**Hand-over after the visit to the pool dealers' group**

The group looks after private pools and wants a cable-fed, tracked robot that cleans floors and climbs walls. Its customers are tired of vacuuming by hand. It would take 6,000 a year.

**Use**
- Pools to 3 m deep, IP68, 0 to 40 °C, chlorinated water and full sun.
- Climbs tiled or lined walls to the waterline.
- Crosses a 10 m pool in under a minute and passes flat drain covers 8 mm high.
- Draws 300 L/min when clean, stops 100 micron grit and holds 2 litres of debris. Nothing may fall back out when it stops.
- The owner empties it, and clears hair from the pump, without tools.
- Ready for use, a 12 mm finger must not reach the pump's moving parts.

**Handling**
- At most 14 kg dry with its cable, and 550 wide, 500 long and 320 mm high without the loose cable, for the storage shelf.
- One person lifts it by a single grip before it has drained: 250 N, of which 125 N is water standing on its underside. It should drain in 15 seconds.
- People tug the cable: 125 N.

**Given**
- The poolside supply: 29 V DC, 180 W. It holds switch, timer and radio.
- The 15 m floating cable: 17 mm thick, two 2.5 mm² cores and a command core. Dealers must be able to change it without opening sealed electronics.

**Cost:** factory cost under €350.

**Maker:** a mid-sized pool equipment firm with an assembly hall and test tank. Nearby suppliers cast and machine metal, work sheet, tube and wire, extrude, mould plastics and rubber, sew, print prototypes and build electronics.

**Design reasoning**

## What a wall asks for

On a wall, only the pump's jet holds the robot on, so weight in water matters more than weight in air. An axial impeller at 2,800 rpm should pass about 360 L/min. That is 6 kg/s through 2,080 mm² between the outlet's vanes, or 2.9 m/s, and 6 × 2.9 = 17 N of thrust.

The flooded robot displaces about 11 L and should weigh about 0.4 kg (4 N) in the water. It then needs a friction of 4/17 = 0.24 to climb. With 0.5 kg of sand, about 3 N in water, that becomes 0.41, and more as the filter clogs.

The other load cases are 29 kPa at 3 m, the 250 N lift, 125 N on the underside and 125 N on the cable.

## Choices that decide the layout

| Question | Taken | Alternative, and why it loses |
|---|---|---|
| Weight in water | Foam floats in shell, handles and sides | None: the two shell floats alone give about 10 N. Without them, friction must reach 14/17 = 0.82 |
| Motor housing | Moulded PBT-GF30 box | Die-cast aluminium: even at 2.5 mm wall about 0.2 kg more, half our whole weight in water, plus a coating |
| Drive to both ends | One toothed belt to each wheel | One belt, with the track driving the other wheel: 1.35 N m at 28.5 mm is 47 N on 114 mm² of rubber. At 4 MPa modulus it stretches 10% and leaves its sprocket's pitch |
| Filter | Bag with a lobe on each side of the motors | Flat bag under them: 0.06 m² of cloth against about 0.2 |

The motor box stands in the middle of an arched shell. Foam rollers 100 mm across carry the robot. The track's lugs hang 10.5 mm above the floor, below the 15.5 mm belly, so they meet a wide obstacle before the belly does.

## From two gearmotors to four rollers

Each side has its own gearmotor, so the robot steers by speed difference. At 41.6 rpm the rollers run π × 0.1 × 41.6 = 13 m/min. The rated 2.7 N m gives 54 N a side.

On the floor, thrust and weight press with 21 N. Even at a friction of 1, the rollers can pass on only 21 N in all. The reserve goes into wet sponge, seals, bushes and track.

A double pulley drives two HTD 5M belts, 9 mm wide. If one belt carries everything at the drive's peak of 3.2 N m, it pulls 3.2/0.0159 = 201 N; the belt supplier must confirm this. Eccentric slippers set the tension.

Each wheel carries a ring with a belt pulley in one lane and a track sprocket in the other. Turned over, the same ring serves the other belt. The cost aim decides this: one mould instead of two.

The rollers turn on 12 mm stainless axles in water-lubricated bushes. Set down full on one corner, the inner bush takes 146 N, or 146/(12 × 9) = 1.4 MPa.

## Keeping three shafts dry

Two pressure lip seals run on each hard-chromed 8 mm motor shaft. The box lid closes on an O-ring with 18 screws. The 3.5 mm side walls span 52 mm between ribs: 0.029 × 52²/(2 × 3.5²) = 3.2 MPa at 3 m.

The motors lose about 45 W inside: 23 W in the pump motor and 11 W in each drive. The plastic has no heat plate, which is the price of low weight. Whether the heat gets out in 40 °C water is open: work out the temperatures of motors and board before release, and add a heat plate if they pass their ratings. The pump motor has a thermal cut-out.

## Water in, dirt kept

Two 130 × 23 mm intakes take the flow at 1 m/s. Rubber flaps close them when it stops. A 70 micron cloth bag stands over wire hoops, and a screen keeps it off the motors.

The outlet has twelve vanes. The largest circle between them is 10.6 mm; ten vanes would pass 12.4 mm. It comes off by hand with a 30° turn, which opens the way to the impeller.

Four umbrella valves drain the body. Each port is open by about 710 mm². At 0.7 m/s, 12.7 L leaves in about 6 s.

## Materials and processes

At 6,000 a year, moulds pay for shaped plastic pieces. Draft and even walls follow from that.

| Pieces | Material | Process and what it asks |
|---|---|---|
| Shell, handles, side frames, covers, outlet, collar, bottom lid | ASA, for the sun | Injection moulding; the shell needs four slides |
| Motor box and lid, end plates, impeller | PBT-GF30 | Injection moulding; slides for the box's seal bores |
| Centre supports; screen; roller cores | PP-GF30; PP; PVC | Injection moulding |
| Wheels, rings, flanges, pulleys, idlers, tensioners, lock tabs, guide rollers and carriers | Acetal, which runs wet | Injection moulding; only the lower idler needs slides |
| Floats | Closed-cell foam | Foamed in shut moulds |
| Roller sleeves | PVA sponge | Sawn from tube, stretched on wet |
| Tracks; flaps and plug ring | EPDM | Cured as loops; die-cut |
| Drive shafts; axles | Stainless 316 | Turned and milled; cut from bright bar |
| Flat plates and strips; hoops and cable eye | Stainless 316 | Stamped; bent wire |
| Filter bag | Polyester cloth | Die-cut and sewn |
| Control board | FR4 | Surface mount |

Motors, seals, sealant, belts, bushes, valves, connectors and screws are bought.

## Power and leads

At their ratings the pump takes 120 W, the drives 2 × 23 W, the board 3 W and the cable 8 W: 177 W, or 6.1 A. Current limits hold the drives to 1.1 A each. While both are at that limit, the controller holds the pump to 110 W.

The cable is clamped to a steel anchor, makes a slack loop and plugs into the motor box through a boss in the shell. A rubber ring, stretched on the plug, lies on the boss and closes the gap between them. Inside, the leads have keyed plugs. There are no hoses.

## Building and opening it

1. Fit handles, outlet collar, cable anchor, floats, centre supports and axles to the shell.
2. Build and seal the motor unit on the bench, fit the impeller and raise the unit into the shell. Turn on the outlet, screw on the end plates and run a bead of hybrid polymer sealant along their upper edges.
3. On each side fit rollers, inner belt with one lower idler, rings, pulley, outer belt with the other, upper idlers, tensioners, track, flanges, frame, float and cover.
4. Plug in the cable, fit the screen, latch the lid with its bag from below and clamp the cable to its anchor.

The owner frees two lock tabs to remove the filter. The motor unit comes out only after both sides are stripped and the end plates' sealant is cut, and the belts lie inside the track's loop. I accept that slow repair for a compact drive.

## Check against the hand-over note

| Target | Verdict |
|---|---|
| 550 × 500 × 320 mm | Met: 491 × 442 × 277, over guide rollers, stretched sleeves and cable clamp |
| 14 kg | To be tested: about 12.5 kg expected, but that allows only 1.1 kg for the cable. The robot alone makes 11 + 0.4 = 11.4 kg, which leaves 2.6 kg; 15 m of floating cable displace 3.4 L and may weigh up to 3.4 kg. Ask the buyer for its weight; above 2.6 kg, the robot must get lighter. Weigh the first build with its cable |
| 10 m/min | Met: 13 |
| 8 mm drain covers | Met: 10.5 under the lugs. A domed 25 mm cover would strand it |
| 180 W at 29 V | Met at the ratings, 177 W. With both drives at their current limit, a pump at full power would make it 120 + 2 × 26 + 3 + 8 = 183 W. The controller then holds the pump to 110 W, at some cost in thrust: 110 + 2 × 26 + 3 + 8 = 173 W, to be measured at the supply. One drive at its limit and a full pump make 120 + 26.4 + 22.8 + 3 + 8 = 180.2 W, a slight miss: the controller must hold the pump back then too |
| 12 mm finger | Met with outlet and filter fitted. Missed with the outlet off: nothing guards the blades then, so unplug first. An interlock must stop the pump when outlet or filter is off; how to sense both from the sealed box must be worked out |
| 100 micron, 2 L | 2 L met: 2.2 L in the lobes. Grit to be tested: the cloth is 70 micron. Gaps of 0.5 mm round the cable's plug and 0.2 mm over each end plate would let some water in past the bag, so a rubber ring closes the first and a bead of sealant the second |
| Dirt stays in | To be tested |
| Tool-free filter and pump clearing | Met for the filter. Clearing hair is to be tested: without tools the impeller is reached only from above, between its blades. If hair stays on the shaft below, the impeller's screw must give way to one turned by hand, so that the impeller lifts out through its duct |
| Cable change | To be tested: the plug is outside the sealed box, but its screw ring lies 45 mm below the boss's top and is hard to reach. The plug fills the boss to 0.5 mm, so a hand must come from below, with filter and screen out. If that fails, the ring must be made longer, to stand out of the boss |
| 300 L/min | To be tested; 360 estimated |
| Wall climbing | To be tested. A sandy, part-clogged bag may need a friction of 0.6 |
| Draining in 15 s | To be tested; 6 s estimated |
| IP68, 3 m, 40 °C water | To be tested: seals, and heat in the box |
| Chlorine and sun | To be tested; ASA outside, stainless 316 for our own metal parts |
| 250 N lift | To be tested; about 23 MPa in the grip |
| 125 N on the underside | To be tested. If the strap under a lock tab's window breaks, the lid drops. A strap 4 mm high would see about 50 MPa, close to acetal's limit. At 5.5 mm, with a short lead-in, it sees 62.5 × (16/4 − 12/8)/7.9 = 20 MPa, or 25 MPa with the gasket's push: less than half that limit |
| 125 N on the cable | To be tested, clamp grip included |
| €350 | Not costed. Served by the reversible ring, side pieces that fit left and right, two identical handles and the plastic box |

One more piece to watch is the set screw on each drive shaft, which alone carries that side's torque: at the peak, 3.2/0.004 = 800 N at the motor shaft's surface. Its hold under reversals must be proven.

The model below doesn't have the interlock yet. It must be in before release, with the lid loaded and a cable change tried.

design.py (build123d, millimetres) builds the pieces and their assembly, and ends with product, the parts list, where each made piece names the folder of its shop programs. Its other words: bodies: what moves as one, the first standing still; joins: how the copies of a body hold; joints: a tree, each at 0 in the pose drawn; after: joints that move first; holds_by: the pair that keeps a setting, or hand, or load; lifted: off the floor for this move; flexible: thin and springy; couples: gears, screws, belts and cables; rolls: how it runs on the floor; cables: drawn only; order: each copy with the way it comes from, and how far; show: about six seconds of the product at work; comes_out: pulls right out; along: threaded on before the wire is fixed; in_place: wound, tied or threaded where it sits; limbs: a latch, tab or flap that bends as part of its piece; yearly: how many are made in a year; spec: the ratings, loads, sizes and flows of such a product; turn: leaves its place by turning; drives: what moves each axis. Part 1 of 3:

FILE: design.py
"""Tracked wall-climbing pool cleaner: two track drives, four foam rollers, a pump and a filter bag."""

import math
from functools import cache

from build123d import *

# Rollers lie along x and the cleaner runs along y. Pieces of the two sides are drawn with z outward from the middle plane and y up.

DRAFT, FINE_DRAFT = 1, 0.6  # degrees
WALL = 3
GATE_FLAT = 0.5  # sinks a gate's stub below a face that fits
SHUT_OFF = 4  # degrees, where the halves of a mould shut on each other
CORNER_R, ROOT_R, SEAT_R = 1.5, 1, 0.5  # inside corners of mouldings: between walls, at ribs and bosses, and where another piece seats
PILOT = {2.9: 2.4, 3.5: 2.95, 4.2: 3.5}  # mouths of the cored holes for tapping screws
CLEAR = {2.9: 3.3, 3: 3.4, 3.5: 4, 4: 4.4, 4.2: 4.7, 5: 5.5}

# Shell
ARCH_R, ARCH_Z = 197, 15
SHOULDER_Y, SHOULDER_Z, SHOULDER_R = 152.5, 140, 6
SKIRT_SLOPE = 0.6
BODY_Y, BODY_LOW = 110, 21.8  # walls of the filter room
SHELL_X, BODY_X, EAVE_Z = 175, 162, 126
SHELL_WALL = 2.5  # at the ends, growing toward the middle by the slides' draft
DOME_TOP, DOME_R, DOME_FOOT_R, DOME_FOOT_Z = 232, 40.5, 65, 196
RIDGE_Z, RIDGE_R, RIDGE_TIP_X, RIDGE_TIP_R = 203, 30, 119, 11
BLEND_R = 6
CABLE_X, CABLE_D, CABLE_BOSS_D, CABLE_BOSS_TOP = -94, 17, 37, 221
NOTCH_X, NOTCH_TOP, NOTCH_R = 25, 105, 6
ARCH_SCREWS, ARCH_BOSS_X = [(40, 195), (98, 170)], 146
WALL_SCREWS = [(112, 28), (112, 60)]
SUPPORT_SCREWS, SUPPORT_Y, SUPPORT_LOW = [(8.5, 27), (15, 95)], 118, 21  # the lower screws stand between the sleeves
BOSS_D = 9
SHELL_FLOAT_Y, SHELL_FLOAT_STEP, SHELL_FLOAT_LOW, SHELL_FLOAT_TOP, CRADLE = 108.5, 134, 84, 164, 6
FLOAT_RIBS, FLOAT_RIB_W, FLOAT_RIB_H = [(13, 114, 161), (38, 87, 161), (63, 87, 161), (88, 87, 161), (113, 87, 132), (138, 87, 161)], 6, 7  # x, from, to

# Handles: x along the grip, y outward from the arch's centre
HANDLE_TILT, HANDLE_REACH, HANDLE_X, HANDLE_BEND = 40, 264, 133, 50
ELBOW_R, GRIP_R, GRIP_X, ELBOW_X = 29.5, 16.5, 51, 62
HANDLE_WALL, HANDLE_SEAM = 3, 0.3
HANDLE_SCREWS = [(69, HANDLE_REACH), (HANDLE_X, 211)]
HANDLE_BOLT_X, HANDLE_FLOOR = 117, 200
HANDLE_VENT = 24

# Outlet
DUCT_R, DUCT_LOW = 29, 210
OUTLET_R, OUTLET_TOP, VANES = 31.5, 259, 12
COLLAR_R, COLLAR_FLOOR, COLLAR_TOP, COLLAR_BORE_R = 41, 234, 239, 38.5
COLLAR_SCREW_R, SPRUE_R = 35.2, 36
BAYONET_R, BAYONET_LUG, BAYONET_TURN, BAYONET_T = 36.2, 20, 30, 1.1  # lug and turn in degrees

# Cable anchor
ANCHOR_TILT, ANCHOR_SEAT, ANCHOR_SIZE, ANCHOR_T, ANCHOR_PITCH = 24.5, 198, 30, 2, 20
ANCHOR_INSIDE = 194.5
EYE_WIRE, EYE_R, EYE_RISE = 3, 7, 7
LINK_RISE, SHACKLE_RISE, CLAMP_RISE, CLAMP_HEADING = 26, 13, 23, 40
CLAMP_SCREW_AT, CLAMP_EARS, CLAMP_BAND = 15.8, 2.6, 0.8

# Side frames and covers
CROWN_X, CROWN_Z, CROWN_R, CROWN_LOW_R = 229, 65, 377, 95
COVER_BACK, COVER_RIM, COVER_EDGE_R, COVER_WALL = 207, 7, 3, 3.5
COVER_LOW = [(37, 37.5), (53, 23), (167.5, 38), (167.5, 56)]
FLUTES, FLUTE_R = [((0, 113), (0, 199)), ((36, 113), (55.5, 188)), ((73, 116), (102.5, 171))], 4.5
ARM_TIP_R, ARM_ROOT_R, ARM_LONG, ARM_SLOPE, ARM_NOSE = 23.5, 30, 117.5, 16, 14
GUIDES, GUIDE_R = [52.5, 101.5], 9.5  # along the arm from the axle
GUIDE_T, GUIDE_FLOOR, GUIDE_SEAT, GUIDE_STEM, GUIDE_PIN = 2.6, 10.2, 9, 8, (3, 14)
RIM_SCREWS = [(0, 205.5), (80, 188.5), (143.5, 141.5), (60, 142)]
WELL_SCREW, WELL_D, HOLE_D = (79.5, 157), 12.5, 7
MID_POST = (0, 98)
FRAME_WEB, FRAME_WALL, PLATE_T, PLATE_INSET = 3, 2.4, 4, 2.85
RIM_BOSS_D, FRAME_BOSS_D = 7.4, 8.4
PLATE_X, PLATE_TOP = BODY_X + PLATE_T, ARCH_Z + ARCH_R - PLATE_INSET - GATE_FLAT
DRAIN_AT, DRAIN_D, VALVE_D, VALVE_STEM = (88, 43), 34, 40, 5

# Rollers and tracks
ROLLER_Y, ROLLER_R = 169, 50
SLEEVE_FROM, SLEEVE_TO, SLEEVE_BORE = 15, 158, 68  # the core stretches the bore by 4 to 8% and the outside to R52, which stays free all round
CORE_FROM, CORE_TO, CORE_R, CORE_WALL = 9, 170, 37, 3.5
AXLE_D, AXLE_X, AXLE_CHAMFER = 12, 220, 1.5
SUPPORT_T, HUB_X = 7, 5
TRACK_FROM, TRACK_TO, TRACK_SEAT_R, TRACK_T, LUG_H, LUGS = 173.5, 200, 28.5, 2.8, 7, 42
TRACK_GRIP = 1.5  # the track is drawn so far into its wheels; that stretches it by 1.1%
TRACK_TEETH, SPROCKET_TEETH, TOOTH_H, TOOTH_ROOT, TOOTH_TIP = 82, 18, 2.5, 5.4, 3.8  # inside the track
TRACK_PITCH_LINE = 2.5  # outside the teeth's roots; there the track keeps its length as it bends
FLANGE_R, FLANGE_TO = 32.5, 204
WHEEL_HUB_D, WHEEL_HUB_FLATS, WHEEL_HUB_TO = 21, 18, 201
UPPER_IDLER, UPPER_IDLER_R, LOWER_IDLER, LOWER_IDLER_R = (56, 99), 10.5, (58, 35.5), 15.5  # the track's teeth run on them
IDLER_WAIST_R, IDLER_STEP, POST_D = 6.3, 0.3, 8.3

# Belt stage, one to one: HTD 5M, 9 wide, 88 teeth
BELT_PITCH, BELT_W, BELT_TEETH, BELT_BACK, BELT_LAND = 5, 9, 88, 1.17, 0.57
PULLEY_TEETH = 20
LANES_FROM, LANES_TO, LANE_GAP = 176, 197.5, 1.5
LANES_MID = (LANES_FROM + LANES_TO) / 2
DRIVE_Z = 65
SHAFT_D, SHAFT_FLAT, SHAFT_FROM, SET_SCREW_X, SHAFT_HUB_D, SHAFT_HUB_TO, SHAFT_BUSH_X = 14, 5.2, 150.5, 155.5, 17.8, 160.5, 173.5
CAM_R, CAM_THROW, CAM_POST, CAM_SPLINE, CAM_TEETH, CAM_FLOOR = 11, 4, (34, 83.7), 9.4, 24, LANES_TO - 2.5

# Sealed motor unit
BOX_X, BOX_Y, BOX_R, BOX_LOW, BOX_TOP, BOX_FLANGE, BOX_FLANGE_T = 136.5, 45, 12, 38, 150, 14, 4
BOX_WALL, BOX_CORNER_R, TURRET_R, TURRET_TOP = 3.5, 2, 40.5, 193
BOX_SCREWS, BOX_BOSS_D = [(25, 92), (25, 130)], 8.4
LID_SCREWS, LID_END_SCREWS = [(0, 54.5), (52, 54.5), (104, 54.5), (143.5, 43.5)], [(146, 22)]
BOX_RIBS, BOX_RIB_Y = [26, 78, 120], 58.6
RING_CORD, RING_OFFSET, RING_GROOVE = 3, 3.3, 2.3
MOTOR_X, MOTOR_D, MOTOR_LONG, MOTOR_PCD, MOTOR_SHAFT_D, MOTOR_SHAFT_LONG, MOTOR_SEAT = 135.6, 42, 117, 35, 8, 30, 140.2
PUMP_D, PUMP_LONG, PUMP_PCD, PUMP_FACE = 76, 98, 48, TURRET_TOP - BOX_WALL
SEAL_D, SEAL_W, SPIGOT_D, SPIGOT_H = 18, 5, 14, 2.5  # lip seals 8 x 18 x 5, two on each shaft
PILOT_D, PILOT_PLAY, PILOT_BORE, MOTOR_PLATE_T, MOTOR_THREAD_DEEP = 24, 0.35, 19.2, 1.5, 10
SCREW_RING, SCREW_RING_SEAT = (4.5, 1.5), (7.8, 1.2)  # O-rings round the motors' screws
IMPELLER_LOW, IMPELLER_TOP, BLADE_LOW, BLADE_H, BLADE_TURN, BLADE_ARC, BLADES, IMPELLER_HUB_R = 207, 232, 211, 20, 77, 14, 3, 6.5
TIP_GAP = 1.8
SOCKET_THREAD, PLUG_THREAD, PLUG_D = 20, 22, 27  # both threads of 1.5 pitch
BOARD_X, BOARD_Z, BOARD_SIZE, BOARD_HOLES, BOARD_T = 87, 137, (84, 76), (74, 66), 1.6
PLUGS = {"supply": (-34, 21), "pump": (-34, -2), "right motor": (5.7, 22), "left motor": (34.2, 22), "right encoder": (-4, -31), "left encoder": (20, -31)}  # on the board

# Filter
SCREEN_Y, SCREEN_LOW, SCREEN_TOP, SCREEN_T, SCREEN_R, SCREEN_HOLE, SCREEN_PITCH = 62, 28, 168, 2.5, 7, 13, 17.5
SCREEN_SCREWS = [(100, 0)]
GASKET_W, GASKET_T, GASKET_GAP = 4, 4, 2.8
LID_X, LID_Y, LID_T, LID_TOP = 166, 112, 3.5, BODY_LOW - GASKET_GAP
LID_LOW = LID_TOP - LID_T
LID_RIM_X, LID_RIM_Y, LID_RIM_TOP, LID_RIM_R = 153, 104.5, 40, 3
HORN_Y, HORN_X, HORN_STRAIGHT, HORN_H = 66.5, 156, 12, 28
PULL_AT, PULL_SIZE, PULL_DEEP = (130, 14), (28, 18), 7.5
TAB_X, TAB_W, TAB_T, TAB_LOW, TAB_ROOT, TAB_TOP, TAB_SCREWS, LID_LUG_W, LID_LUG_LOW = 166.8, 28, 2.2, 11.5, 43, 51.5, [(8, 47)], 12, 17  # the lugs hang on straps 5.5 high
INTAKE_AT, INTAKE_SIZE, INTAKE_TOP = (72, 82), (130, 23), 42
FLAP_T, FLAP_SCREW_Y, FLAP_SCREW_PITCH, FLAP_PIP_D, FLAP_PIP_H, STRIP_W, STRIP_T = 2, 98.5, 56, 5, 1.7, 8, 1
BAG_T, BAG_TOP, BAG_INNER_Y, BAG_OUTER_Y, BAG_SADDLE, BAG_WAIST, BAG_GRIP = 0.8, 160, 66.5, 100, 26.2, (52, 80), 0.3
BAG_TOP_R, BAG_FOLD_R, ELASTIC_W, ELASTIC_T = 12, 10, 6, 1.2
HOOP_X, HOOP_Y, HOOP_WIRE, HOOP_BEND, HOOP_SOCKET, HOOP_TOE = 145, 83, 4, 12, 34, 4

LOW = (Align.CENTER, Align.CENTER, Align.MIN)


# ---- Helpers

def lean(depth, angle=DRAFT):
    """How far a drafted face leans over that depth."""
    return abs(depth) * math.tan(math.radians(angle))


def polar(radius, angle):
    return radius * math.cos(math.radians(angle)), radius * math.sin(math.radians(angle))


def pairs(points):
    """The points with their mirror images in x."""
    return [(side * x, y) for x, y in points for side in ((1, -1) if x else (1,))]


def fours(points):
    return [(x, side * y) for x, y in pairs(points) for side in (1, -1)]


def round_about(radius, count, start=0):
    return [polar(radius, start + k * 360 / count) for k in range(count)]


def pegs(places, d, root, tip, mode=Mode.ADD, on=(Plane.XY,), draft=FINE_DRAFT):
    """Bosses or cored holes along z of the planes: d across at the tip, wider by the draft at the root."""
    turn = (0, 0, 0) if tip > root else (180, 0, 0)
    with Locations(*[plane.location * Location((x, y, root), turn) for plane in on for x, y in places]):
        if draft:
            Cone(d / 2 + lean(tip - root, draft), d / 2, abs(tip - root), align=LOW, mode=mode)
        else:
            Cylinder(d / 2, abs(tip - root), align=LOW, mode=mode)


def holes(places, d, mouth, end, on=(Plane.XY,), draft=0):
    pegs(places, d, mouth, end, Mode.SUBTRACT, on, draft)


def pilots(places, screw, mouth, end, on=(Plane.XY,)):
    """Cored holes in which tapping screws form their thread."""
    holes(places, PILOT[screw] - 2 * lean(end - mouth, FINE_DRAFT), mouth, end, on, FINE_DRAFT)


def lead_in(places, d, mouth, inward, on=(Plane.XY,)):
    """A chamfer of 0.8 x 30 degrees at the mouth of a bore that goes on up (1) or down (-1)"""
    holes(places, d, mouth, mouth + 0.8 * inward, on, 30)


def rise(sketch, root, tip, mode=Mode.ADD, on=Plane.XY, draft=DRAFT):
    """Extrudes a flat sketch from root to tip along z of the plane; it narrows by the draft."""
    way = on.z_dir * (1 if tip > root else -1)
    faces = [on.offset(root) * face for face in sketch.faces()]
    extrude([face if face.normal_at().dot(way) > 0 else -face for face in faces], amount=abs(tip - root), taper=draft, mode=mode)


def pocket(sketch, mouth, floor, radius, draft=DRAFT, on=Plane.XY, mode=Mode.SUBTRACT):
    """Cores out the faces of a sketch along z of the plane, with that radius all round their floors."""
    with BuildPart(mode=Mode.PRIVATE) as room:
        rise(sketch, mouth, floor, draft=draft)
        fillet(room.edges().group_by(Axis.Z)[-1 if floor > mouth else 0], radius)
    add(on * room.part, mode=mode)


def polygon(*points):
    return Face(Wire.make_polygon(points))


def rounded(face, radius, *corners):
    """The face with a radius at the corners nearest these points, or at all of them."""
    return face.fillet_2d(radius, [face.vertices().sort_by_distance(at)[0] for at in corners] or face.vertices())


def oblong(width, height, at=(0, 0), radius=0, angle=0):
    with BuildSketch() as sketch:
        with Locations(at):
            RectangleRounded(width, height, radius, rotation=angle) if radius else Rectangle(width, height, rotation=angle)
    return sketch.sketch


def disc(d, bore=0):
    return Face(Wire.make_circle(d / 2), [Wire.make_circle(bore / 2)] if bore else [])


def hexagon(across):
    return polygon(*round_about(across / math.sqrt(3), 6))


def sector(inner, outer, start, arc):
    """Its angles run clockwise."""
    ends = [(r, -start - f * arc) for r in (inner, outer) for f in (0, 0.5, 1)]
    a, b, c, d, e, f = [polar(*end) for end in ends]
    return Face(Wire([Edge.make_three_point_arc(a, b, c), Edge.make_line(c, f), Edge.make_three_point_arc(f, e, d), Edge.make_line(d, a)]))


def bars(lines, width):
    """Strips between pairs of points, for ribs."""
    return Sketch([oblong(math.dist(a, b), width, ((a[0] + b[0]) / 2, (a[1] + b[1]) / 2), angle=math.degrees(math.atan2(b[1] - a[1], b[0] - a[0]))).face() for a, b in lines])


def spokes(inner, outer, count, width, start=0):
    return bars(zip(round_about(inner, count, start), round_about(outer, count, start)), width)


def cells(inner, outer, count, width, radius, start=0):
    """The rooms between the hub, the rim and the spokes of a wheel."""
    return Sketch([rounded(face, radius) for face in (disc(2 * outer, 2 * inner).rotate(Axis.Z, start) - spokes(inner / 2, outer + 1, count, width, start)).faces()])


def turned(*points, mode=Mode.ADD):
    """Revolves an outline of (radius, z) about z; a third number rounds that corner."""
    outline = polygon(*[at[:2] for at in points])
    for at in points:
        if at[2:]:
            outline = rounded(outline, at[2], at[:2])
    revolve(Plane.XZ * outline, Axis.Z, mode=mode)


ENDS = (Plane.YZ, Plane.YZ.rotated((0, 0, 180)))  # z outward along +x and -x
FACES = (Plane.XZ.rotated((0, 0, 180)), Plane.XZ)  # z outward along +y and -y


def radial(tilt):
    """The plane through the arch's centre whose z leans toward +y."""
    return Plane((0, 0, ARCH_Z), x_dir=(1, 0, 0), z_dir=(0, *polar(1, 90 - tilt)))


# ---- Shell

def skirt_y(z, inset=0):
    return SHOULDER_Y - SKIRT_SLOPE * (SHOULDER_Z - z) - inset * math.hypot(1, SKIRT_SLOPE)


SKIRT_LOW = SHOULDER_Z - (SHOULDER_Y - BODY_Y) / SKIRT_SLOPE


@cache
def arch(inset=0, low=SKIRT_LOW):
    """The arch with its sloping skirts, down to low."""
    high = ARCH_Z + ARCH_R + WALL
    with BuildSketch() as sketch:
        add(polygon((-skirt_y(low, inset), low), (skirt_y(low, inset), low), (skirt_y(high, inset), high), (-skirt_y(high, inset), high)))
        with Locations((0, ARCH_Z)):
            Circle(ARCH_R - inset, mode=Mode.INTERSECT)
        fillet(sketch.vertices().group_by(Axis.Y)[-1], max(SHOULDER_R - inset, 1))
    return sketch.sketch


def crest(inset):
    """The pump dome with its two ridges."""
    with BuildPart() as part:
        with BuildSketch(Plane.XZ):
            with BuildLine():
                foot, top = (DOME_FOOT_R - 1.15 * inset, DOME_FOOT_Z), (DOME_R - 0.45 * inset, DOME_TOP - inset)
                Polyline(top, (0, top[1]), (0, foot[1]), foot)
                RadiusArc(top, foot, 110)
            make_face()
            if inset:
                fillet(vertices().sort_by_distance(top)[0], CORNER_R + WALL - inset)
        revolve(axis=Axis.Z)
        with BuildSketch(Plane.XY.offset(RIDGE_Z)):
            with BuildLine():
                slope = (RIDGE_R - RIDGE_TIP_R) / RIDGE_TIP_X
                root, tip = (DOME_R - 10, slope * (DOME_R - 10) - RIDGE_R + inset), (RIDGE_TIP_X, inset - RIDGE_TIP_R)
                nose = (RIDGE_TIP_X + 0.85 * (RIDGE_TIP_R - inset), 0)
                Polyline(nose, (root[0], 0), root, tip)
                TangentArc(tip, nose, tangent=(1, slope))
            make_face()
        ridge = revolve(axis=Axis((0, 0, RIDGE_Z), (1, 0, 0)))
        add(ridge, rotation=(0, 0, 180))
    return part.part


@cache
def shell_skin(inset=0):
    with BuildPart() as skin:
        rise(arch(inset), -SHELL_X, SHELL_X, on=Plane.YZ, draft=0)
        rise(oblong(2 * (BODY_Y - inset), EAVE_Z - BODY_LOW, (0, (EAVE_Z + BODY_LOW) / 2)), -SHELL_X, SHELL_X, on=Plane.YZ, draft=0)
        add(crest(inset))
        if not inset:
            blends = [e for e in skin.edges() if e.geom_type == GeomType.BSPLINE and e.center().Z > DOME_FOOT_Z]
            fillet(blends, BLEND_R)
        pegs([(CABLE_X, 0)], CABLE_BOSS_D - 2 * inset, DOME_FOOT_Z, CABLE_BOSS_TOP - inset, draft=DRAFT)
    return skin.part


def filter_room():
    """The room between the front and rear walls, up to the arch."""
    y, top = BODY_Y - SHELL_WALL, ARCH_Z + ARCH_R
    return polygon((-y, BODY_LOW - 1), (y, BODY_LOW - 1), (y - lean(top - BODY_LOW), top), (lean(top - BODY_LOW) - y, top))


def notch(grow=0):
    return oblong(2 * (NOTCH_X + grow), 2 * (NOTCH_TOP + grow - SKIRT_LOW + 10), (0, SKIRT_LOW - 10), NOTCH_R + grow)


@cache
def shell_room():
    with BuildPart() as room:
        rise(arch(SHELL_WALL, SKIRT_LOW - 10), SHELL_X, 0, on=Plane.YZ, draft=FINE_DRAFT)
        corner = (NOTCH_X + WALL, NOTCH_TOP + WALL)
        hood = polygon((0, BODY_LOW), (corner[0] + 2, BODY_LOW), corner, (0, corner[1] + 0.5))  # over the notches
        rise(rounded(hood, NOTCH_R + WALL, corner), -SHOULDER_Y, SHOULDER_Y, Mode.SUBTRACT, Plane.XZ, 0)
        fillet([edge for edge in room.edges(Select.NEW) if edge.center().X > 1 and abs(edge.center().Y) > BODY_Y], CORNER_R)
        mirror(about=Plane.YZ)
        rise(filter_room() & oblong(2 * BODY_Y, 2 * EAVE_Z), -SHELL_X, SHELL_X, on=Plane.YZ, draft=0)
        add(crest(WALL))
        pocket(Pos(CABLE_X, 0) * disc(CABLE_BOSS_D - 2 * WALL + 2 * lean(CABLE_BOSS_TOP - WALL - DOME_FOOT_Z)), DOME_FOOT_Z, CABLE_BOSS_TOP - WALL, ROOT_R, mode=Mode.ADD)
        pocket(oblong(ANCHOR_SIZE + 6, ANCHOR_SIZE + 6, radius=5), ANCHOR_INSIDE - 4, ANCHOR_INSIDE, CORNER_R, 30, radial(ANCHOR_TILT), Mode.ADD)  # seat of the anchor's nuts
    return room.part


BOSS_BACK = Plane((ARCH_BOSS_X, 0, ARCH_Z + ARCH_R), x_dir=(0, 1, 0), z_dir=(polar(1, 2)[0], 0, polar(1, 2)[1]))


def arch_bosses():
    """Screw bosses that hang from the arch on a neck, at the +x end"""
    with BuildPart() as bosses:
        with BuildSketch(mode=Mode.PRIVATE) as sketch:
            for y, z in pairs(ARCH_SCREWS):
                up = (ARCH_R - 1.5) / math.hypot(y, z - ARCH_Z)
                add(bars([((y, z), (y * up, ARCH_Z + (z - ARCH_Z) * up))], WALL))
                with Locations((y, z)):
                    Circle(BOSS_D / 2)
                fillet(sketch.vertices().sort_by_distance((y + (y * up - y) * 0.4, z + (z - ARCH_Z) * (up - 1) * 0.4, 0))[:2], CORNER_R)
        rise(sketch.sketch, ARCH_BOSS_X, BODY_X, on=Plane.YZ, draft=FINE_DRAFT)
        split(bisect_by=BOSS_BACK)
    return bosses.part


@cache
def shell_moulding():
    with BuildPart() as shell:
        add(shell_skin())
        rise(oblong(ANCHOR_SIZE + 6, ANCHOR_SIZE + 6), ANCHOR_SEAT - 4, ANCHOR_SEAT, on=radial(ANCHOR_TILT), draft=30)
        add(shell_room(), mode=Mode.SUBTRACT)
        for end, face in zip(ENDS, FACES):
            rise(oblong(3 * SHOULDER_Y, 2 * EAVE_Z), BODY_X, SHELL_X + 1, Mode.SUBTRACT, end, 0)  # room for the tracks
            pocket(notch(0.5), SHOULDER_Y, BODY_Y, CORNER_R, FINE_DRAFT, face)
            add(arch_bosses(), rotation=(0, 0, 90 - 90 * end.z_dir.X))
            fillet([edge for edge in shell.edges(Select.NEW) if edge.length > BOSS_D], CORNER_R)
            for y, z in pairs(WALL_SCREWS):
                side = math.copysign(1, y)
                rise(polygon((side * (BODY_Y - 1), z - 4), (y + side * 1.6, z - 3.8), (y + side * 4, z - 1.6), (y + side * 4, z + 1.6), (y + side * 1.6, z + 3.8), (side * (BODY_Y - 1), z + 4)), ARCH_BOSS_X + 2.5, BODY_X, on=end, draft=0)
                fillet([edge for edge in shell.edges(Select.NEW) if edge.length > BOSS_D], ROOT_R)
        pilots(pairs(ARCH_SCREWS + WALL_SCREWS), 4.2, BODY_X, ARCH_BOSS_X + 4.5, ENDS)
        pegs(pairs(SUPPORT_SCREWS), BOSS_D, BODY_Y - 1, SUPPORT_Y, on=FACES)
        fillet(shell.edges(Select.NEW), SEAT_R)
        pilots(pairs(SUPPORT_SCREWS), 4.2, SUPPORT_Y, BODY_Y - 5, FACES)
        pegs(round_about(COLLAR_SCREW_R, 3, 90), 6, DOME_TOP - 1, DOME_TOP - 10)
        pilots(round_about(COLLAR_SCREW_R, 3, 90), 2.9, DOME_TOP, DOME_TOP - 8.5)
        holes([(0, 0)], 2 * DUCT_R + 5, DOME_TOP, DOME_TOP - 2 * WALL)
        holes([(CABLE_X, 0)], PLUG_D + 1, CABLE_BOSS_TOP, CABLE_BOSS_TOP - 2 * WALL)  # the cable's plug stands out of it and carries a sealing ring
    return shell.part


HANDLE_BOLTS = pairs([(HANDLE_BOLT_X, 0)])
ANCHOR_BOLTS = fours([(ANCHOR_PITCH / 2, ANCHOR_PITCH / 2)])


def make_shell():
    with BuildPart() as shell:
        add(shell_moulding())
        holes(HANDLE_BOLTS, CLEAR[5], ARCH_R + 1, ARCH_R - 6, (radial(HANDLE_TILT), radial(-HANDLE_TILT)))
        holes(ANCHOR_BOLTS, CLEAR[3], ANCHOR_SEAT, ANCHOR_INSIDE - 1, (radial(ANCHOR_TILT),))
    return shell.part


def make_shell_float():
    """Closed-cell foam in a shoulder of the shell, cradled by the end plates and notched for the hood and the handle's bolts. Its ribs hold the bag off, and the water rises between them"""
    with BuildSketch() as outline:
        add(oblong(2 * (BODY_X - 0.4), SHELL_FLOAT_TOP - SHELL_FLOAT_LOW, (0, (SHELL_FLOAT_TOP + SHELL_FLOAT_LOW) / 2), 3))
        add(notch(WALL + 2), mode=Mode.SUBTRACT)
        add([oblong(24, 56, (x, SHELL_FLOAT_TOP), 4) for x, _ in HANDLE_BOLTS], mode=Mode.SUBTRACT)
    with BuildPart() as foam:
        for end in ENDS:
            rise(arch(SHELL_WALL + 0.3, SKIRT_LOW - 10), SHELL_X, 0, on=end, draft=FINE_DRAFT)
        rise(outline.sketch, SHELL_FLOAT_Y, SHOULDER_Y, Mode.INTERSECT, FACES[0])
        for at in pairs([(BODY_X, SHOULDER_Z)]):
            rise(oblong(2 * CRADLE + 2, 80, at), SHOULDER_Y, SHELL_FLOAT_STEP, Mode.SUBTRACT, FACES[0])
        for x, low, high in FLOAT_RIBS:
            for at in pairs([(x, (low + high) / 2)]):
                rise(oblong(FLOAT_RIB_W, high - low, at, 2), SHELL_FLOAT_Y, SHELL_FLOAT_Y - FLOAT_RIB_H, on=FACES[0], draft=2)
    return foam.part


# ---- Handles

BEND_AT = (HANDLE_X - HANDLE_BEND, HANDLE_REACH - HANDLE_BEND)


def arch_drum(grow=0):
    return Solid.make_cylinder(ARCH_R + grow, 2 * SHELL_X, Plane((-SHELL_X, 0, 0), x_dir=(0, -1, 0), z_dir=(1, 0, 0)))


@cache
def handle_skin(inset=0):
    """The half of a handle above its seam."""
    r, step = ELBOW_R - inset, 0.45 * inset
    outline = polygon((0, 0), (0, GRIP_R - inset), (GRIP_X + step, GRIP_R - inset), (ELBOW_X + step, r), (BEND_AT[0], r), (BEND_AT[0], 0))
    outline = rounded(outline, CORNER_R + inset, (GRIP_X + step, GRIP_R - inset))
    if inset:
        outline = rounded(outline, CORNER_R + HANDLE_WALL - inset, (ELBOW_X + step, r))
    with BuildPart() as skin:
        revolve(Pos(0, HANDLE_REACH) * outline, Axis((0, HANDLE_REACH, 0), (1, 0, 0)), 180)
        revolve(skin.faces().sort_by(Axis.X)[-1], Axis((*BEND_AT, 0), (0, 0, -1)), 90)
        extrude(skin.faces().filter_by(Plane.XZ).sort_by(Axis.Y)[0], amount=BEND_AT[1] - ARCH_R + 6, dir=(0, -1, 0))
        mirror(about=Plane.YZ)
    return skin.part


NUT_POCKET, NUT_DEEP, TRAP_WALL = (8.2, 6.6), 4.8, 2  # for an M5 lock nut


@cache
def handle_room():
    """The inside of a half, down to the floors of its feet, less the blocks of the nut traps."""
    across, high = NUT_POCKET
    with BuildPart() as room:
        add(handle_skin(HANDLE_WALL))
        split(bisect_by=Plane((0, HANDLE_FLOOR, 0), z_dir=(0, *polar(1, -DRAFT))))
        for x, _ in HANDLE_BOLTS:
            rise(oblong(across + 2 * TRAP_WALL + 0.2, 2 * (high + TRAP_WALL + 0.2), (x, HANDLE_FLOOR), 3), ELBOW_R, 0, Mode.SUBTRACT, draft=FINE_DRAFT)
        fillet([edge for edge in room.edges() if edge.center().Z > 1 and edge.center().Y < HANDLE_FLOOR + high + TRAP_WALL + 1], ROOT_R)
    return room.part


def handle_half(boss_d, boss_end):
    """Wall, feet, nut traps and screw bosses, which both halves share."""
    across, high = NUT_POCKET
    with BuildPart() as half:
        add(handle_skin())
        split(bisect_by=Plane.XY.offset(HANDLE_SEAM))
        add(handle_skin(HANDLE_WALL / 2))  # lip behind the seam
        add(arch_drum(), mode=Mode.SUBTRACT)
        add(handle_room(), mode=Mode.SUBTRACT)
        for x, _ in HANDLE_BOLTS:  # the nut's pocket, cored out on both sides of the web that stops it
            rise(oblong(across, high, (x, HANDLE_FLOOR + high / 2)), 0, NUT_DEEP, Mode.SUBTRACT, draft=FINE_DRAFT)
            for side, deep in ((-1, 18.5), (1, 22.5)):
                pocket(oblong(2.8, high - 0.4, (x + math.copysign(2.5, x) * side, HANDLE_FLOOR + high / 2), 1.2), NUT_DEEP, deep, 0.8, FINE_DRAFT)
        holes(HANDLE_BOLTS, CLEAR[5], -ARCH_R + 2, -HANDLE_FLOOR - 10.5, (Plane.XZ,))
        for at in pairs([(0, HANDLE_REACH + GRIP_R), (HANDLE_X + ELBOW_R, HANDLE_FLOOR + HANDLE_VENT / 2)]):  # gaps in the lip let air out and water in
            rise(oblong(HANDLE_VENT, HANDLE_VENT, at), 0, HANDLE_SEAM, Mode.SUBTRACT, draft=0)
        pegs(pairs(HANDLE_SCREWS), boss_d, ELBOW_R - 1.5, boss_end)
        fillet(half.edges(Select.NEW), ROOT_R)
    return half.part


def make_handle_top():
    with BuildPart() as top:
        add(handle_half(7.4, -1.5))
        pilots(pairs(HANDLE_SCREWS), 3.5, -1.5, ELBOW_R - HANDLE_WALL)
    return top.part


HANDLE_HEAD = 4.5  # where the screws' heads bear


def make_handle_bottom():
    with BuildPart() as bottom:
        add(handle_half(11.6, 0))
        holes(pairs(HANDLE_SCREWS), 8, ELBOW_R + 1, HANDLE_HEAD, draft=FINE_DRAFT)
        holes(pairs(HANDLE_SCREWS), 7.7, 0, 1.5)
        holes(pairs(HANDLE_SCREWS), CLEAR[3.5], 0, HANDLE_HEAD)
    return bottom.part


def make_handle_float():
    """Closed-cell foam that fills an elbow and half the grip, squeezed 0.3"""
    with BuildPart() as foam:
        add(handle_skin(HANDLE_WALL - 0.3))
        split(bisect_by=Plane.YZ.offset(HANDLE_VENT / 2 + 2))
        split(bisect_by=Plane((*BEND_AT, 0), z_dir=(*polar(1, 98), 0)), keep=Keep.TOP)
        holes(HANDLE_SCREWS[:1], 13, ELBOW_R, 0, draft=DRAFT)
        mirror(about=Plane.XY)
    return foam.part


# ---- Outlet

LUG_LOW, OUTLET_LIP = COLLAR_TOP - BAYONET_T, COLLAR_TOP - 2.4
OUTLET_RIM_R = COLLAR_BORE_R - 0.25
GROOVE_R, GROOVE_LOW, GROOVE_TOP = BAYONET_R - 0.3, LUG_LOW - 0.15, COLLAR_TOP + 0.2


def bayonet_lug(start, grow=0):
    return sector(BAYONET_R - grow, COLLAR_BORE_R + 0.5 + grow / 3, start - BAYONET_LUG / 2 - 2 * grow, BAYONET_LUG + 4 * grow)


def bayonet_window(start):
    """The room under a lug, whose sides lean."""
    return Solid.make_loft([Pos(0, 0, z) * bayonet_lug(start, 0.3 + lean(LUG_LOW - z, SHUT_OFF)).outer_wire() for z in (DOME_TOP, LUG_LOW)], ruled=True)


def make_outlet_collar():
    """The duct round the impeller, with a ribbed rim and two bayonet lugs for the outlet."""
    wall, slip = DUCT_R + 2.3, lean(COLLAR_FLOOR - DUCT_LOW, FINE_DRAFT)
    with BuildPart() as collar:
        turned((DUCT_R - slip, DUCT_LOW), (wall - slip, DUCT_LOW), (wall, DOME_TOP), (COLLAR_R, DOME_TOP), (COLLAR_R - 0.15, COLLAR_TOP), (COLLAR_BORE_R + 0.1, COLLAR_TOP),
               (COLLAR_BORE_R, COLLAR_FLOOR), (DUCT_R, COLLAR_FLOOR))
        rise(spokes(COLLAR_R - 1, COLLAR_R + 0.9, VANES, 2), DOME_TOP, COLLAR_TOP - 0.5)
        for start in (0, 180):  # each lug has a window in the floor under it
            add(bayonet_window(start), mode=Mode.SUBTRACT)
            rise(bayonet_lug(start), LUG_LOW, COLLAR_TOP, draft=0)
        holes(round_about(COLLAR_SCREW_R, 3, 90), CLEAR[2.9], COLLAR_FLOOR, DOME_TOP)
        holes(round_about(SPRUE_R, 3, -90), 7, DOME_TOP, DOME_TOP + 0.6, draft=10)  # clear the shell's sprue mark
    return collar.part


def make_outlet():
    """Guide vanes on a bayonet: a turn to the right by hand frees it, and the pump's swirl holds it to its stops."""
    rim, slip = OUTLET_RIM_R, lean(OUTLET_TOP - OUTLET_LIP, FINE_DRAFT)
    stop, entry = -polar(COLLAR_BORE_R, BAYONET_LUG / 2)[1], polar(GROOVE_R, BAYONET_TURN - BAYONET_LUG / 2 - 1)[1]
    end, bump = polar(COLLAR_BORE_R, BAYONET_TURN + BAYONET_LUG / 2 + 1)[1], 0.4 - stop
    with BuildPart(mode=Mode.PRIVATE) as slot:  # way of a lug, over a spring arm with a detent of 0.35
        rise(polygon((stop, GROOVE_LOW), (bump, GROOVE_LOW), (bump + 0.9, GROOVE_LOW + 0.5), (bump + 1.5, GROOVE_LOW + 0.5), (bump + 3, GROOVE_LOW), (entry, GROOVE_LOW),
                     (entry, OUTLET_LIP), (end, OUTLET_LIP), (end, GROOVE_TOP), (stop, GROOVE_TOP)), 0, COLLAR_R, on=Plane.YZ, draft=0)
        holes([(0, 0)], 2 * GROOVE_R, OUTLET_LIP, GROOVE_TOP)
        rise(sector(GROOVE_R - 1.2, GROOVE_R, -BAYONET_TURN + 8, BAYONET_LUG), OUTLET_LIP, GROOVE_TOP, draft=0)
    with BuildPart() as outlet:
        turned((DUCT_R, COLLAR_FLOOR), (OUTLET_R, COLLAR_FLOOR), (OUTLET_R + slip, OUTLET_LIP), (rim, OUTLET_LIP), (rim, GROOVE_TOP), (rim - 0.7, COLLAR_TOP + 1.5),
               (OUTLET_R + slip, COLLAR_TOP + 1.5), (OUTLET_R, OUTLET_TOP), (DUCT_R + slip, OUTLET_TOP))
        with PolarLocations(0, 2):
            add(slot.part, mode=Mode.SUBTRACT)
        split(bisect_by=Plane.XZ.offset(GATE_FLAT - rim))
        pegs([(0, 0)], 9, COLLAR_FLOOR + 4, OUTLET_TOP)
        rise(spokes(4, DUCT_R + 1, VANES, 1.7), COLLAR_FLOOR + 4, OUTLET_TOP, draft=FINE_DRAFT)
        holes([(0, 0)], 4.5, COLLAR_FLOOR + 4, OUTLET_TOP - 2, draft=FINE_DRAFT)
    return outlet.part


# ---- Sides

def crown(y):
    """How far out the cover's face lies at that height."""
    r = CROWN_R if y > CROWN_Z else CROWN_LOW_R
    return CROWN_X - r + math.sqrt(r * r - (y - CROWN_Z) ** 2)


@cache
def crown_block(inset=0):
    """All that lies behind the cover's face, less inset."""
    low, high = 12, ARCH_Z + ARCH_R + 8
    with BuildPart() as block:
        with BuildSketch(Plane.YZ):
            with BuildLine():
                first, peak, last = [(y, crown(y) - inset) for y in (low, CROWN_Z, high)]
                RadiusArc(first, peak, CROWN_LOW_R)
                RadiusArc(peak, last, CROWN_R)
                Polyline(last, (high, BODY_X), (low, BODY_X), first)
            make_face()
        extrude(amount=ROLLER_Y + ROLLER_R, both=True)
    return block.part


def arm_at(along):
    """A point on an arm's axis, so far from the axle."""
    x, y = polar(along, 180 - ARM_SLOPE)
    return ROLLER_Y + x, ROLLER_R + y


def arm_r(along):
    return ARM_TIP_R + (ARM_ROOT_R - ARM_TIP_R) * along / ARM_LONG


def guide_z(along):
    """The middle of a guide roller."""
    return COVER_BACK + arm_r(along) - 0.2


def guide_seat(along):
    return guide_z(along) - GUIDE_FLOOR


@cache
def cover_outline(inset=0):
    with BuildSketch() as sketch:
        add(arch(0, COVER_LOW[-1][1] - 1))
        add(polygon(*COVER_LOW, *[(-x, y) for x, y in reversed(COVER_LOW)]))
        fillet([v for v in sketch.vertices() if abs(v.X) < ROLLER_Y / 2], 8)
        if inset:
            offset(amount=-inset, kind=Kind.INTERSECTION)
    return sketch.sketch


def flute(start, end, radius):
    """A round bar that grazes the crowned face from start to end."""
    a, b = [Vector(x, y, crown(y)) for x, y in (start, end)]
    up = Vector(0, a.Z - b.Z, b.Y - a.Y).normalized()
    way = (b - a).normalized()
    return Solid.make_cylinder(radius, (b - a).length + 4, Plane(a + up * FLUTE_R - way * 2, x_dir=up, z_dir=way))


@cache
def cover_skin(inset=0):
    with BuildPart() as arm:
        with BuildSketch():
            with BuildLine():
                tip, root, nose = ARM_TIP_R - inset, ARM_ROOT_R - inset, ARM_LONG + ARM_NOSE - inset
                end = (ARM_LONG - 0.4 * inset, root)
                flare = math.atan2(root - tip, end[0])
                ball = tip * math.cos(flare)  # the round tip is tangent to the taper
                touch = polar(ball, 90 + math.degrees(flare))
                RadiusArc((-ball, 0), touch, ball)
                Line(touch, end)
                RadiusArc(end, (nose, root - 13), 40)
                Polyline((nose, root - 13), (nose, 0), (-ball, 0))
            make_face()
            fillet(vertices().sort_by(Axis.Y)[-1], 8 - inset)
        revolve(axis=Axis.X, revolution_arc=180)
    with BuildPart() as skin:
        rise(cover_outline(inset), COVER_BACK - 15, CROWN_X + 1)
        add(crown_block(inset), mode=Mode.INTERSECT)
        face = skin.faces().filter_by(GeomType.CYLINDER).filter_by(lambda f: f.normal_at().Z > 0.7)
        fillet([e for f in face for e in f.edges() if e.center().Y > ROLLER_R + 20 or e.center().Y < COVER_LOW[2][1] + inset], CORNER_R if inset else COVER_EDGE_R)
        rise(oblong(4 * ROLLER_Y, 2 * EAVE_Z), COVER_BACK, COVER_BACK - 20, Mode.SUBTRACT, draft=0)
        with Locations(Location((ROLLER_Y, ROLLER_R, COVER_BACK), (0, 0, 180 - ARM_SLOPE)), Location((-ROLLER_Y, ROLLER_R, COVER_BACK), (0, 0, ARM_SLOPE))):
            add(arm.part)
        add([flute((side * a[0], a[1]), (side * b[0], b[1]), FLUTE_R + 0.7 * inset) for a, b in FLUTES for side in ((1, -1) if a[0] else (1,))], mode=Mode.SUBTRACT)
        if inset == COVER_WALL:
            fillet(skin.edges(Select.NEW).sort_by(SortBy.LENGTH)[-1], COVER_WALL)  # behind the deepest flute
        for along in GUIDES:
            mouth, floor = CROWN_X + 10, guide_seat(along) - inset
            cups = Sketch([Pos(*at) * disc(2 * (GUIDE_R + 0.6 + 0.7 * inset + lean(mouth - floor))) for at in pairs([arm_at(along)])])
            pocket(cups, mouth, floor, CORNER_R + 0.7 * inset)
            if inset == COVER_WALL:
                fillet(skin.edges(Select.NEW), CORNER_R)
    return skin.part


@cache
def frame_room():
    """What the side frame takes, behind the cover's rim."""
    with BuildPart() as room:
        step = crown(EAVE_Z) - COVER_RIM  # the rim's step leans
        low, high = EAVE_Z - lean(step - BODY_X, SHUT_OFF), EAVE_Z + lean(CROWN_X - step, SHUT_OFF)
        rise(polygon((low, BODY_X), (2 * EAVE_Z, BODY_X), (2 * EAVE_Z, CROWN_X), (high, CROWN_X)), -2 * ROLLER_Y, 2 * ROLLER_Y, on=Plane.YZ, draft=0)
        add(crown_block(COVER_RIM), mode=Mode.INTERSECT)
    return room.part


POSTS = pairs([UPPER_IDLER, LOWER_IDLER]) + [MID_POST]
POST_FOOT, POST_TOP = TRACK_FROM - 0.2, TRACK_TO + 0.2
POST_HEAD, WELL_HEAD, AXLE_HEAD = POST_TOP + 4.5, SHELL_X + FRAME_WEB + 3, AXLE_X + 3  # where the screws' heads bear


def rim_head(y):
    return crown(y) - 4.2


def cover_ribs():
    """Two upright ribs, and two across each arm."""
    across = Vector(polar(ARM_ROOT_R, 90 - ARM_SLOPE))
    ribs = [((24, 32), (24, 108))] + [(Vector(arm_at(along)) - across, Vector(arm_at(along)) + across) for along in (GUIDES[0] / 2, sum(GUIDES) / 2)]
    return [[(side * Vector(end).X, Vector(end).Y) for end in rib] for rib in ribs for side in (1, -1)]


def make_side_cover():
    axles = pairs([(ROLLER_Y, ROLLER_R)])
    with BuildPart() as cover:
        add(cover_skin())
        add(cover_skin(COVER_WALL), mode=Mode.SUBTRACT)
        with BuildPart(mode=Mode.PRIVATE) as bosses:  # behind the face
            pegs(POSTS, 12, CROWN_X + 10, POST_TOP)
            pegs(pairs([WELL_SCREW]), WELL_D + 4, CROWN_X, SHELL_X + FRAME_WEB)
            pegs(axles, AXLE_D + 5.4, CROWN_X + 10, FLANGE_TO + 1.5)
            for along in GUIDES:
                for at in pairs([arm_at(along)]):
                    rise(oblong(GUIDE_STEM + 4.8, GUIDE_T + 4.8, at, 2), guide_seat(along), guide_seat(along) - GUIDE_SEAT)
            add(cover_stock(), mode=Mode.INTERSECT)
        add(bosses.part)
        roots = cover.edges(Select.NEW)
        by_rim = [edge for edge in roots if edge.center().Y < LOWER_IDLER[1] + 8 or abs(edge.center().X) > ROLLER_Y - AXLE_D]  # a larger radius would thicken the wall here
        fillet([edge for edge in roots if edge not in by_rim], ROOT_R)
        fillet(by_rim, SEAT_R)
        with BuildPart(mode=Mode.PRIVATE) as seats:  # of the rim's screws
            pegs(pairs(RIM_SCREWS), 10.6, CROWN_X, COVER_BACK - 15)
            add(frame_room(), mode=Mode.SUBTRACT)
            add(cover_stock(), mode=Mode.INTERSECT)
        add(seats.part)
        with BuildPart(mode=Mode.PRIVATE) as ribs:
            rise(bars(cover_ribs(), 2.2), CROWN_X + 10, COVER_BACK + 2, draft=FINE_DRAFT)
            add(cover_stock(), mode=Mode.INTERSECT)
        add(ribs.part)
        fillet([edge for edge in cover.edges(Select.NEW) if edge.length > WALL], 0.8)
        add(cover_back(), mode=Mode.SUBTRACT)
        for x, y in RIM_SCREWS:
            holes(pairs([(x, y)]), HOLE_D, CROWN_X, rim_head(y), draft=FINE_DRAFT)
        holes(POSTS, HOLE_D, CROWN_X + 10, POST_HEAD, draft=FINE_DRAFT)
        holes(POSTS, POST_D, POST_TOP, POST_TOP + 2)
        lead_in(POSTS, POST_D, POST_TOP, 1)
        holes(pairs(RIM_SCREWS) + POSTS, CLEAR[3.5], CROWN_X, COVER_BACK - 15)
        holes(pairs([WELL_SCREW]), WELL_D, CROWN_X, WELL_HEAD, draft=FINE_DRAFT)
        holes(pairs([WELL_SCREW]), CLEAR[4.2], WELL_HEAD, SHELL_X)
        holes(axles, HOLE_D + 0.4, CROWN_X + 10, AXLE_HEAD, draft=FINE_DRAFT)
        holes(axles, AXLE_D + 0.1, FLANGE_TO, AXLE_X, draft=FINE_DRAFT)
        holes(axles, AXLE_D + 0.2, FLANGE_TO + 1.5, FLANGE_TO + 3.5, draft=30)  # the funnels catch an axle that stands 2.7 aside
        holes(axles, CLEAR[4], AXLE_HEAD, AXLE_X)
        holes([(0, DRIVE_Z)], HOLE_D, CROWN_X + 1, CROWN_X - 5)  # for a key in the drive pulley's screw
        for along in GUIDES:
            for at in pairs([arm_at(along)]):
                rise(oblong(GUIDE_STEM + 0.3, GUIDE_T + 0.3, at), guide_seat(along), guide_seat(along) - GUIDE_SEAT, Mode.SUBTRACT, draft=FINE_DRAFT)
    return cover.part


@cache
def cover_stock():
    """Bosses end in the middle of the cover's wall."""
    with BuildPart() as stock:
        add(cover_skin(COVER_WALL / 2))
        rise(cover_outline(COVER_WALL / 2), SHELL_X, COVER_BACK - 10, draft=0)
        rise(oblong(2 * (ROLLER_Y + 20), EAVE_Z - 30, (0, (EAVE_Z + 10) / 2)), SHELL_X, COVER_BACK + 1, draft=0)
    return stock.part


def cover_back():
    """The frame's room, less the two wells that reach through it."""
    with BuildPart() as back:
        add(frame_room())
        holes(pairs([WELL_SCREW]), WELL_D + 8, BODY_X, CROWN_X)
    return back.part


def frame_inside():
    """The frame's room at its rim: a floor closes it over the track, and the rim's bosses are joined to its wall"""
    with BuildSketch() as room:
        add(arch(FRAME_WALL - 0.2 + CORNER_R, EAVE_Z + FRAME_WALL + CORNER_R))
        with Locations(pairs(RIM_SCREWS[:-1])):
            Circle(RIM_BOSS_D / 2 + CORNER_R, mode=Mode.SUBTRACT)
        offset(amount=CORNER_R)
    return room.sketch


def make_side_frame():
    top = SHELL_X + FRAME_WEB
    with BuildPart() as frame:
        rise(arch(-0.2, EAVE_Z), CROWN_X, SHELL_X, draft=FINE_DRAFT)
        pocket(frame_inside(), CROWN_X, top, 0.9, FINE_DRAFT)
        pegs(FLOAT_PEGS, FRAME_BOSS_D + 0.2, top - 1, CROWN_X - 10)
        fillet(frame.edges(Select.NEW), ROOT_R)
        add(crown_block(COVER_RIM), mode=Mode.INTERSECT)
        for x, y in RIM_SCREWS:
            pilots(pairs([(x, y)]), 3.5, crown(y) - COVER_RIM + 2, rim_head(y) - 14)
            holes(pairs([(x, y)]), 4, SHELL_X, rim_head(y) - 16, draft=FINE_DRAFT)  # cored from behind
        holes(pairs(ARCH_SCREWS + [WELL_SCREW]), CLEAR[4.2], top, SHELL_X)
    return frame.part


FLOAT_PEGS = pairs(RIM_SCREWS[-1:])

def make_side_float():
    """Closed-cell foam that fills the side frame and grips two of its bosses"""
    back = SHELL_X + FRAME_WEB
    with BuildPart() as foam:
        rise(arch(14, EAVE_Z + FRAME_WALL + CORNER_R), back, CROWN_X - 8)
        add(crown_block(COVER_RIM + 0.5), mode=Mode.INTERSECT)
        holes(FLOAT_PEGS, FRAME_BOSS_D, back, CROWN_X - 10, draft=FINE_DRAFT)
        holes(FLOAT_PEGS, FRAME_BOSS_D + 0.8, back, back + 2, draft=30)
        holes(pairs([WELL_SCREW]), WELL_D + 7, back, CROWN_X - 10, draft=FINE_DRAFT)
        holes(pairs(ARCH_SCREWS), 10, back, back + 5, draft=DRAFT)
    return foam.part


def screen_outline(grow=0, top=SCREEN_TOP):
    """The outside of the screen's U, grown."""
    y, low = SCREEN_Y + grow, SCREEN_LOW - grow
    with BuildSketch() as sketch:
        add(polygon((-y, low), (y, low), (y + lean(top - low, FINE_DRAFT), top), (-y - lean(top - low, FINE_DRAFT), top)))
        fillet(sketch.vertices().group_by(Axis.Y)[0], SCREEN_R + grow)
    return sketch.sketch


def serration(d):
    """Teeth 0.5 high, with round crests."""
    corners = [polar(d / 2 + (-0.5 if k % 2 else 0.15), k * 180 / CAM_TEETH) for k in range(2 * CAM_TEETH)]
    return rounded(polygon(*corners), 0.25, *corners[::2])


def serrated(places, d, root, tip, mode=Mode.ADD):
    """d across at the tip."""
    for at in places:
        loft([Pos(*at, root) * serration(d + 2.3 * lean(tip - root, FINE_DRAFT)), Pos(*at, tip) * serration(d)], ruled=True, mode=mode)


def make_end_plate():
    """Closes the filter room, and carries the motor unit, the idlers and the side frame."""
    spacers, wells, drive = pairs(ARCH_SCREWS), pairs([WELL_SCREW]), [(0, DRIVE_Z)]
    with BuildSketch() as outline:
        add(arch())
        add(oblong(2 * BODY_Y, EAVE_Z - BODY_LOW, (0, (EAVE_Z + BODY_LOW) / 2)))
        split(bisect_by=Plane.XZ.offset(0.3 - EAVE_Z))
        add(arch(PLATE_INSET))
        split(bisect_by=Plane.XZ.offset(-PLATE_TOP))
        add([oblong(16, 11, (x - math.copysign(2.5, x), y), 5) for x, y in pairs(WALL_SCREWS)])
    with BuildPart() as plate:
        rise(outline.sketch, BODY_X, PLATE_X, draft=0)
        backing = screen_outline(-SCREEN_T - 0.4) - screen_outline(-SCREEN_T - 2, SCREEN_TOP + 1) - [oblong(15, 15, at) for at in POSTS]
        rise(backing, BODY_X, BODY_X - WALL, draft=0)  # backs the screen against the suction, and stops short of the posts' cores
        rise(disc(PILOT_D + 4.8, PILOT_D + PILOT_PLAY).moved(Pos(0, DRIVE_Z)), BODY_X, BODY_X - WALL, draft=0)  # centres the motor box on the bush
        lead_in(drive, PILOT_D + PILOT_PLAY, BODY_X - WALL, 1)
        inner, outer, top = SHELL_FLOAT_Y - 1.25, SHELL_FLOAT_STEP + 1.25, SHELL_FLOAT_TOP + 1.25
        cheek, cheek_z = BOX_SCREWS[1][0] + BOX_BOSS_D / 2 + 1.35, BOX_SCREWS[1][1]
        for side in (1, -1):
            for width, height, y, z in ((2.4, 36, inner, SHOULDER_Z), (2.4, 20, outer, SHOULDER_Z), (9, 2.4, inner + 4, top)):  # cradles of the shell's floats
                rise(oblong(width, height, (side * y, z)), BODY_X, BODY_X - CRADLE)
            rise(oblong(2.4, 10, (side * cheek, cheek_z)), BODY_X, BODY_X - WALL, draft=3)  # keeps the motor box from turning
            rise(bars([((side * y, 64), (side * y, BAG_TOP - 8)) for y in (72, 84, 96)], 2.4), BODY_X, BODY_X - 5)  # hold the bag off
            rise(oblong(2, TAB_TOP - TAB_ROOT, (side * (TAB_W / 2 + 1.15), (TAB_TOP + TAB_ROOT) / 2)), PLATE_X, TAB_X + TAB_T)
        rise(oblong(TAB_W + 2, TAB_TOP - TAB_ROOT, (0, (TAB_TOP + TAB_ROOT) / 2)), PLATE_X, TAB_X)  # seat of the lock tab
        pegs(pairs(TAB_SCREWS), 6.4, BODY_X, BODY_X - 5)
        pilots(pairs(TAB_SCREWS), 2.9, TAB_X, BODY_X - 3.3)
        for at in pairs([DRAIN_AT]):  # drain ports, outside the bag
            rise((disc(DRAIN_D, VALVE_STEM + 5) - spokes(2, DRAIN_D, 4, 2.4, 45)).moved(Pos(*at)), PLATE_X, BODY_X, Mode.SUBTRACT)
        holes(pairs([DRAIN_AT]), VALVE_STEM + 0.1, PLATE_X, BODY_X)
        upper, lower = UPPER_IDLER, LOWER_IDLER
        ribs = [(upper, lower), (upper, WELL_SCREW), (WELL_SCREW, ARCH_SCREWS[0]), (drive[0], upper), (drive[0], lower)]
        for side in (1, -1):
            rise(bars([((side * a[0], a[1]), (side * b[0], b[1])) for a, b in ribs], 2.4), PLATE_X, PLATE_X + 6)
        pegs(spacers + wells, BOSS_D, PLATE_X, SHELL_X)
        pegs(POSTS, 12, PLATE_X, POST_FOOT)
        pegs(POSTS, POST_D - 0.4, POST_FOOT, POST_TOP + 2)
        pegs(drive, SHAFT_D + 8, PLATE_X, SHAFT_BUSH_X)
        pegs(CAM_POSTS, 12, PLATE_X, LANES_FROM - 0.5)
        serrated(CAM_POSTS, CAM_SPLINE - 0.5, LANES_FROM - 0.5, CAM_FLOOR)
        pilots(CAM_POSTS, 3.5, CAM_FLOOR, LANES_TO - 14)
        holes(CAM_POSTS, 3.6, BODY_X, LANES_TO - 16, draft=FINE_DRAFT)
        holes(CAM_POSTS, 7, BODY_X, LANES_FROM - WALL, draft=FINE_DRAFT)
        pilots(POSTS, 3.5, POST_TOP + 2, POST_HEAD - 17)
        holes(POSTS, 3.6, BODY_X, POST_HEAD - 19, draft=FINE_DRAFT)
        holes(POSTS, 7, BODY_X, POST_FOOT - WALL, draft=FINE_DRAFT)
        pilots(wells, 4.2, SHELL_X, BODY_X)
        holes(spacers, CLEAR[4.2], SHELL_X, BODY_X, draft=FINE_DRAFT)
        holes(pairs(WALL_SCREWS + BOX_SCREWS), CLEAR[4.2], PLATE_X, BODY_X)
        holes(drive, SHAFT_D + 2 - BUSH_PRESS, LANES_FROM, BODY_X)
        lead_in(drive, SHAFT_D + 2 - BUSH_PRESS, SHAFT_BUSH_X, -1)
    return plate.part


def make_plate_seal():
    """A bead of sealant in the corner between an end plate's upper edge and the shell. It also fills the slots of 0.3 at its two ends, which are left out"""
    with BuildPart() as bead:
        rise(arch(SHELL_WALL, EAVE_Z) - arch(SHELL_WALL + 3.5, EAVE_Z - 1), PLATE_X, PLATE_X + 3, draft=0)
    return bead.part


def make_drain_valve():
    """An umbrella valve on the face z = 0. The pump sucks it shut, and the water opens it when the cleaner is lifted; its lip is drawn 0.3 into the plate"""
    r, stem = VALVE_D / 2, VALVE_STEM / 2
    with BuildPart() as valve:
        turned((0, -PLATE_T - 4), (stem - 1, -PLATE_T - 4), (stem + 0.7, -PLATE_T - 0.8), (stem + 0.7, -PLATE_T), (stem, -PLATE_T), (stem, 0), (stem + 2, 0), (stem + 2, 0.8), (r - 2.5, 0.2), (r - 1.5, -0.3), (r, -0.3),
               (r, 0.7), (stem + 2, 2.2), (0, 2.2))
    return valve.part


def make_lock_tab():
    """The lid's lug hangs in its window, so the load doesn't pry it open. A thumb frees it with 24 N, and its end is a skid above the track's lugs"""
    half, window, back = TAB_W / 2, LID_LUG_W / 2 + 2, TAB_X + TAB_T
    with BuildPart() as tab:
        with BuildSketch(Plane.XY.offset(TAB_X)) as outline:
            Polygon((-window, TAB_LOW), (window, TAB_LOW), (half, LID_LOW), (half, TAB_TOP), (-half, TAB_TOP), (-half, LID_LOW), align=None)
            fillet(outline.vertices().filter_by(lambda v: v.Y < TAB_ROOT), 4)
            add(oblong(2 * window, 6, (0, LID_LUG_LOW + 3), 1), mode=Mode.SUBTRACT)
        extrude(amount=TAB_T)
        rise(polygon((TAB_LOW, TAB_X), (TAB_LOW + 2.4, TAB_X), (TAB_LOW, TAB_X + 1.2)), -half, half, Mode.SUBTRACT, Plane.YZ, 0)  # lead-in
        holes(pairs(TAB_SCREWS), CLEAR[2.9], TAB_X, back)
    return tab.part


GUIDE_FACE = GUIDE_T / 2 + 0.2


def make_guide_roller():
    """Half a ball, about z; two on an upright pin make a roller."""
    with BuildPart() as roller:
        Sphere(GUIDE_R)
        Sphere(GUIDE_R - 1.8, mode=Mode.SUBTRACT)
        pegs([(0, 0)], GUIDE_PIN[0] + 2.8, GUIDE_R - 1, GUIDE_FACE)
        split(bisect_by=Plane.XY.offset(GUIDE_FACE))
        holes([(0, 0)], GUIDE_PIN[0] - 0.05, GUIDE_FACE, GUIDE_PIN[1] / 2)
    return roller.part


def make_guide_carrier():
    """The band between the halves of a roller. Its prongs snap into the cover"""
    stem, catch = GUIDE_STEM / 2, -GUIDE_FLOOR - GUIDE_SEAT - 0.1
    half = [(stem + 1.5, 0), (stem + 1.5, -GUIDE_FLOOR), (stem, -GUIDE_FLOOR), (stem, catch), (stem + 0.5, catch), (stem + 0.5, catch - 0.5), (stem - 0.6, catch - 2.5),
            (stem - 1.7, catch - 2.5), (stem - 1.7, -GUIDE_FLOOR)]
    with BuildPart() as carrier:
        with BuildSketch():
            Circle(GUIDE_R - 0.9)
            add(polygon(*reversed(half + [(-x, y) for x, y in reversed(half)])))
            Circle(GUIDE_PIN[0] / 2 + 0.1, mode=Mode.SUBTRACT)
        extrude(amount=GUIDE_T / 2, both=True)
    return carrier.part


# ---- Rollers and tracks

def make_foam_sleeve():
    with BuildPart() as sleeve:
        Cylinder(ROLLER_R, SLEEVE_TO - SLEEVE_FROM, align=LOW)
        Hole(SLEEVE_BORE / 2)
    return sleeve.part


BUSH_D, BUSH_LONG, BUSH_FLANGE, BUSH_PRESS = 14, 9, 20, 0.05  # bushes 12 x 14 x 9, flanged in the cores and plain in the wheels; each is shut in
SPIGOT_FROM, KEYS = CORE_TO - 14, 3


def core_r(z):
    return CORE_R - lean(CORE_TO - z, FINE_DRAFT)
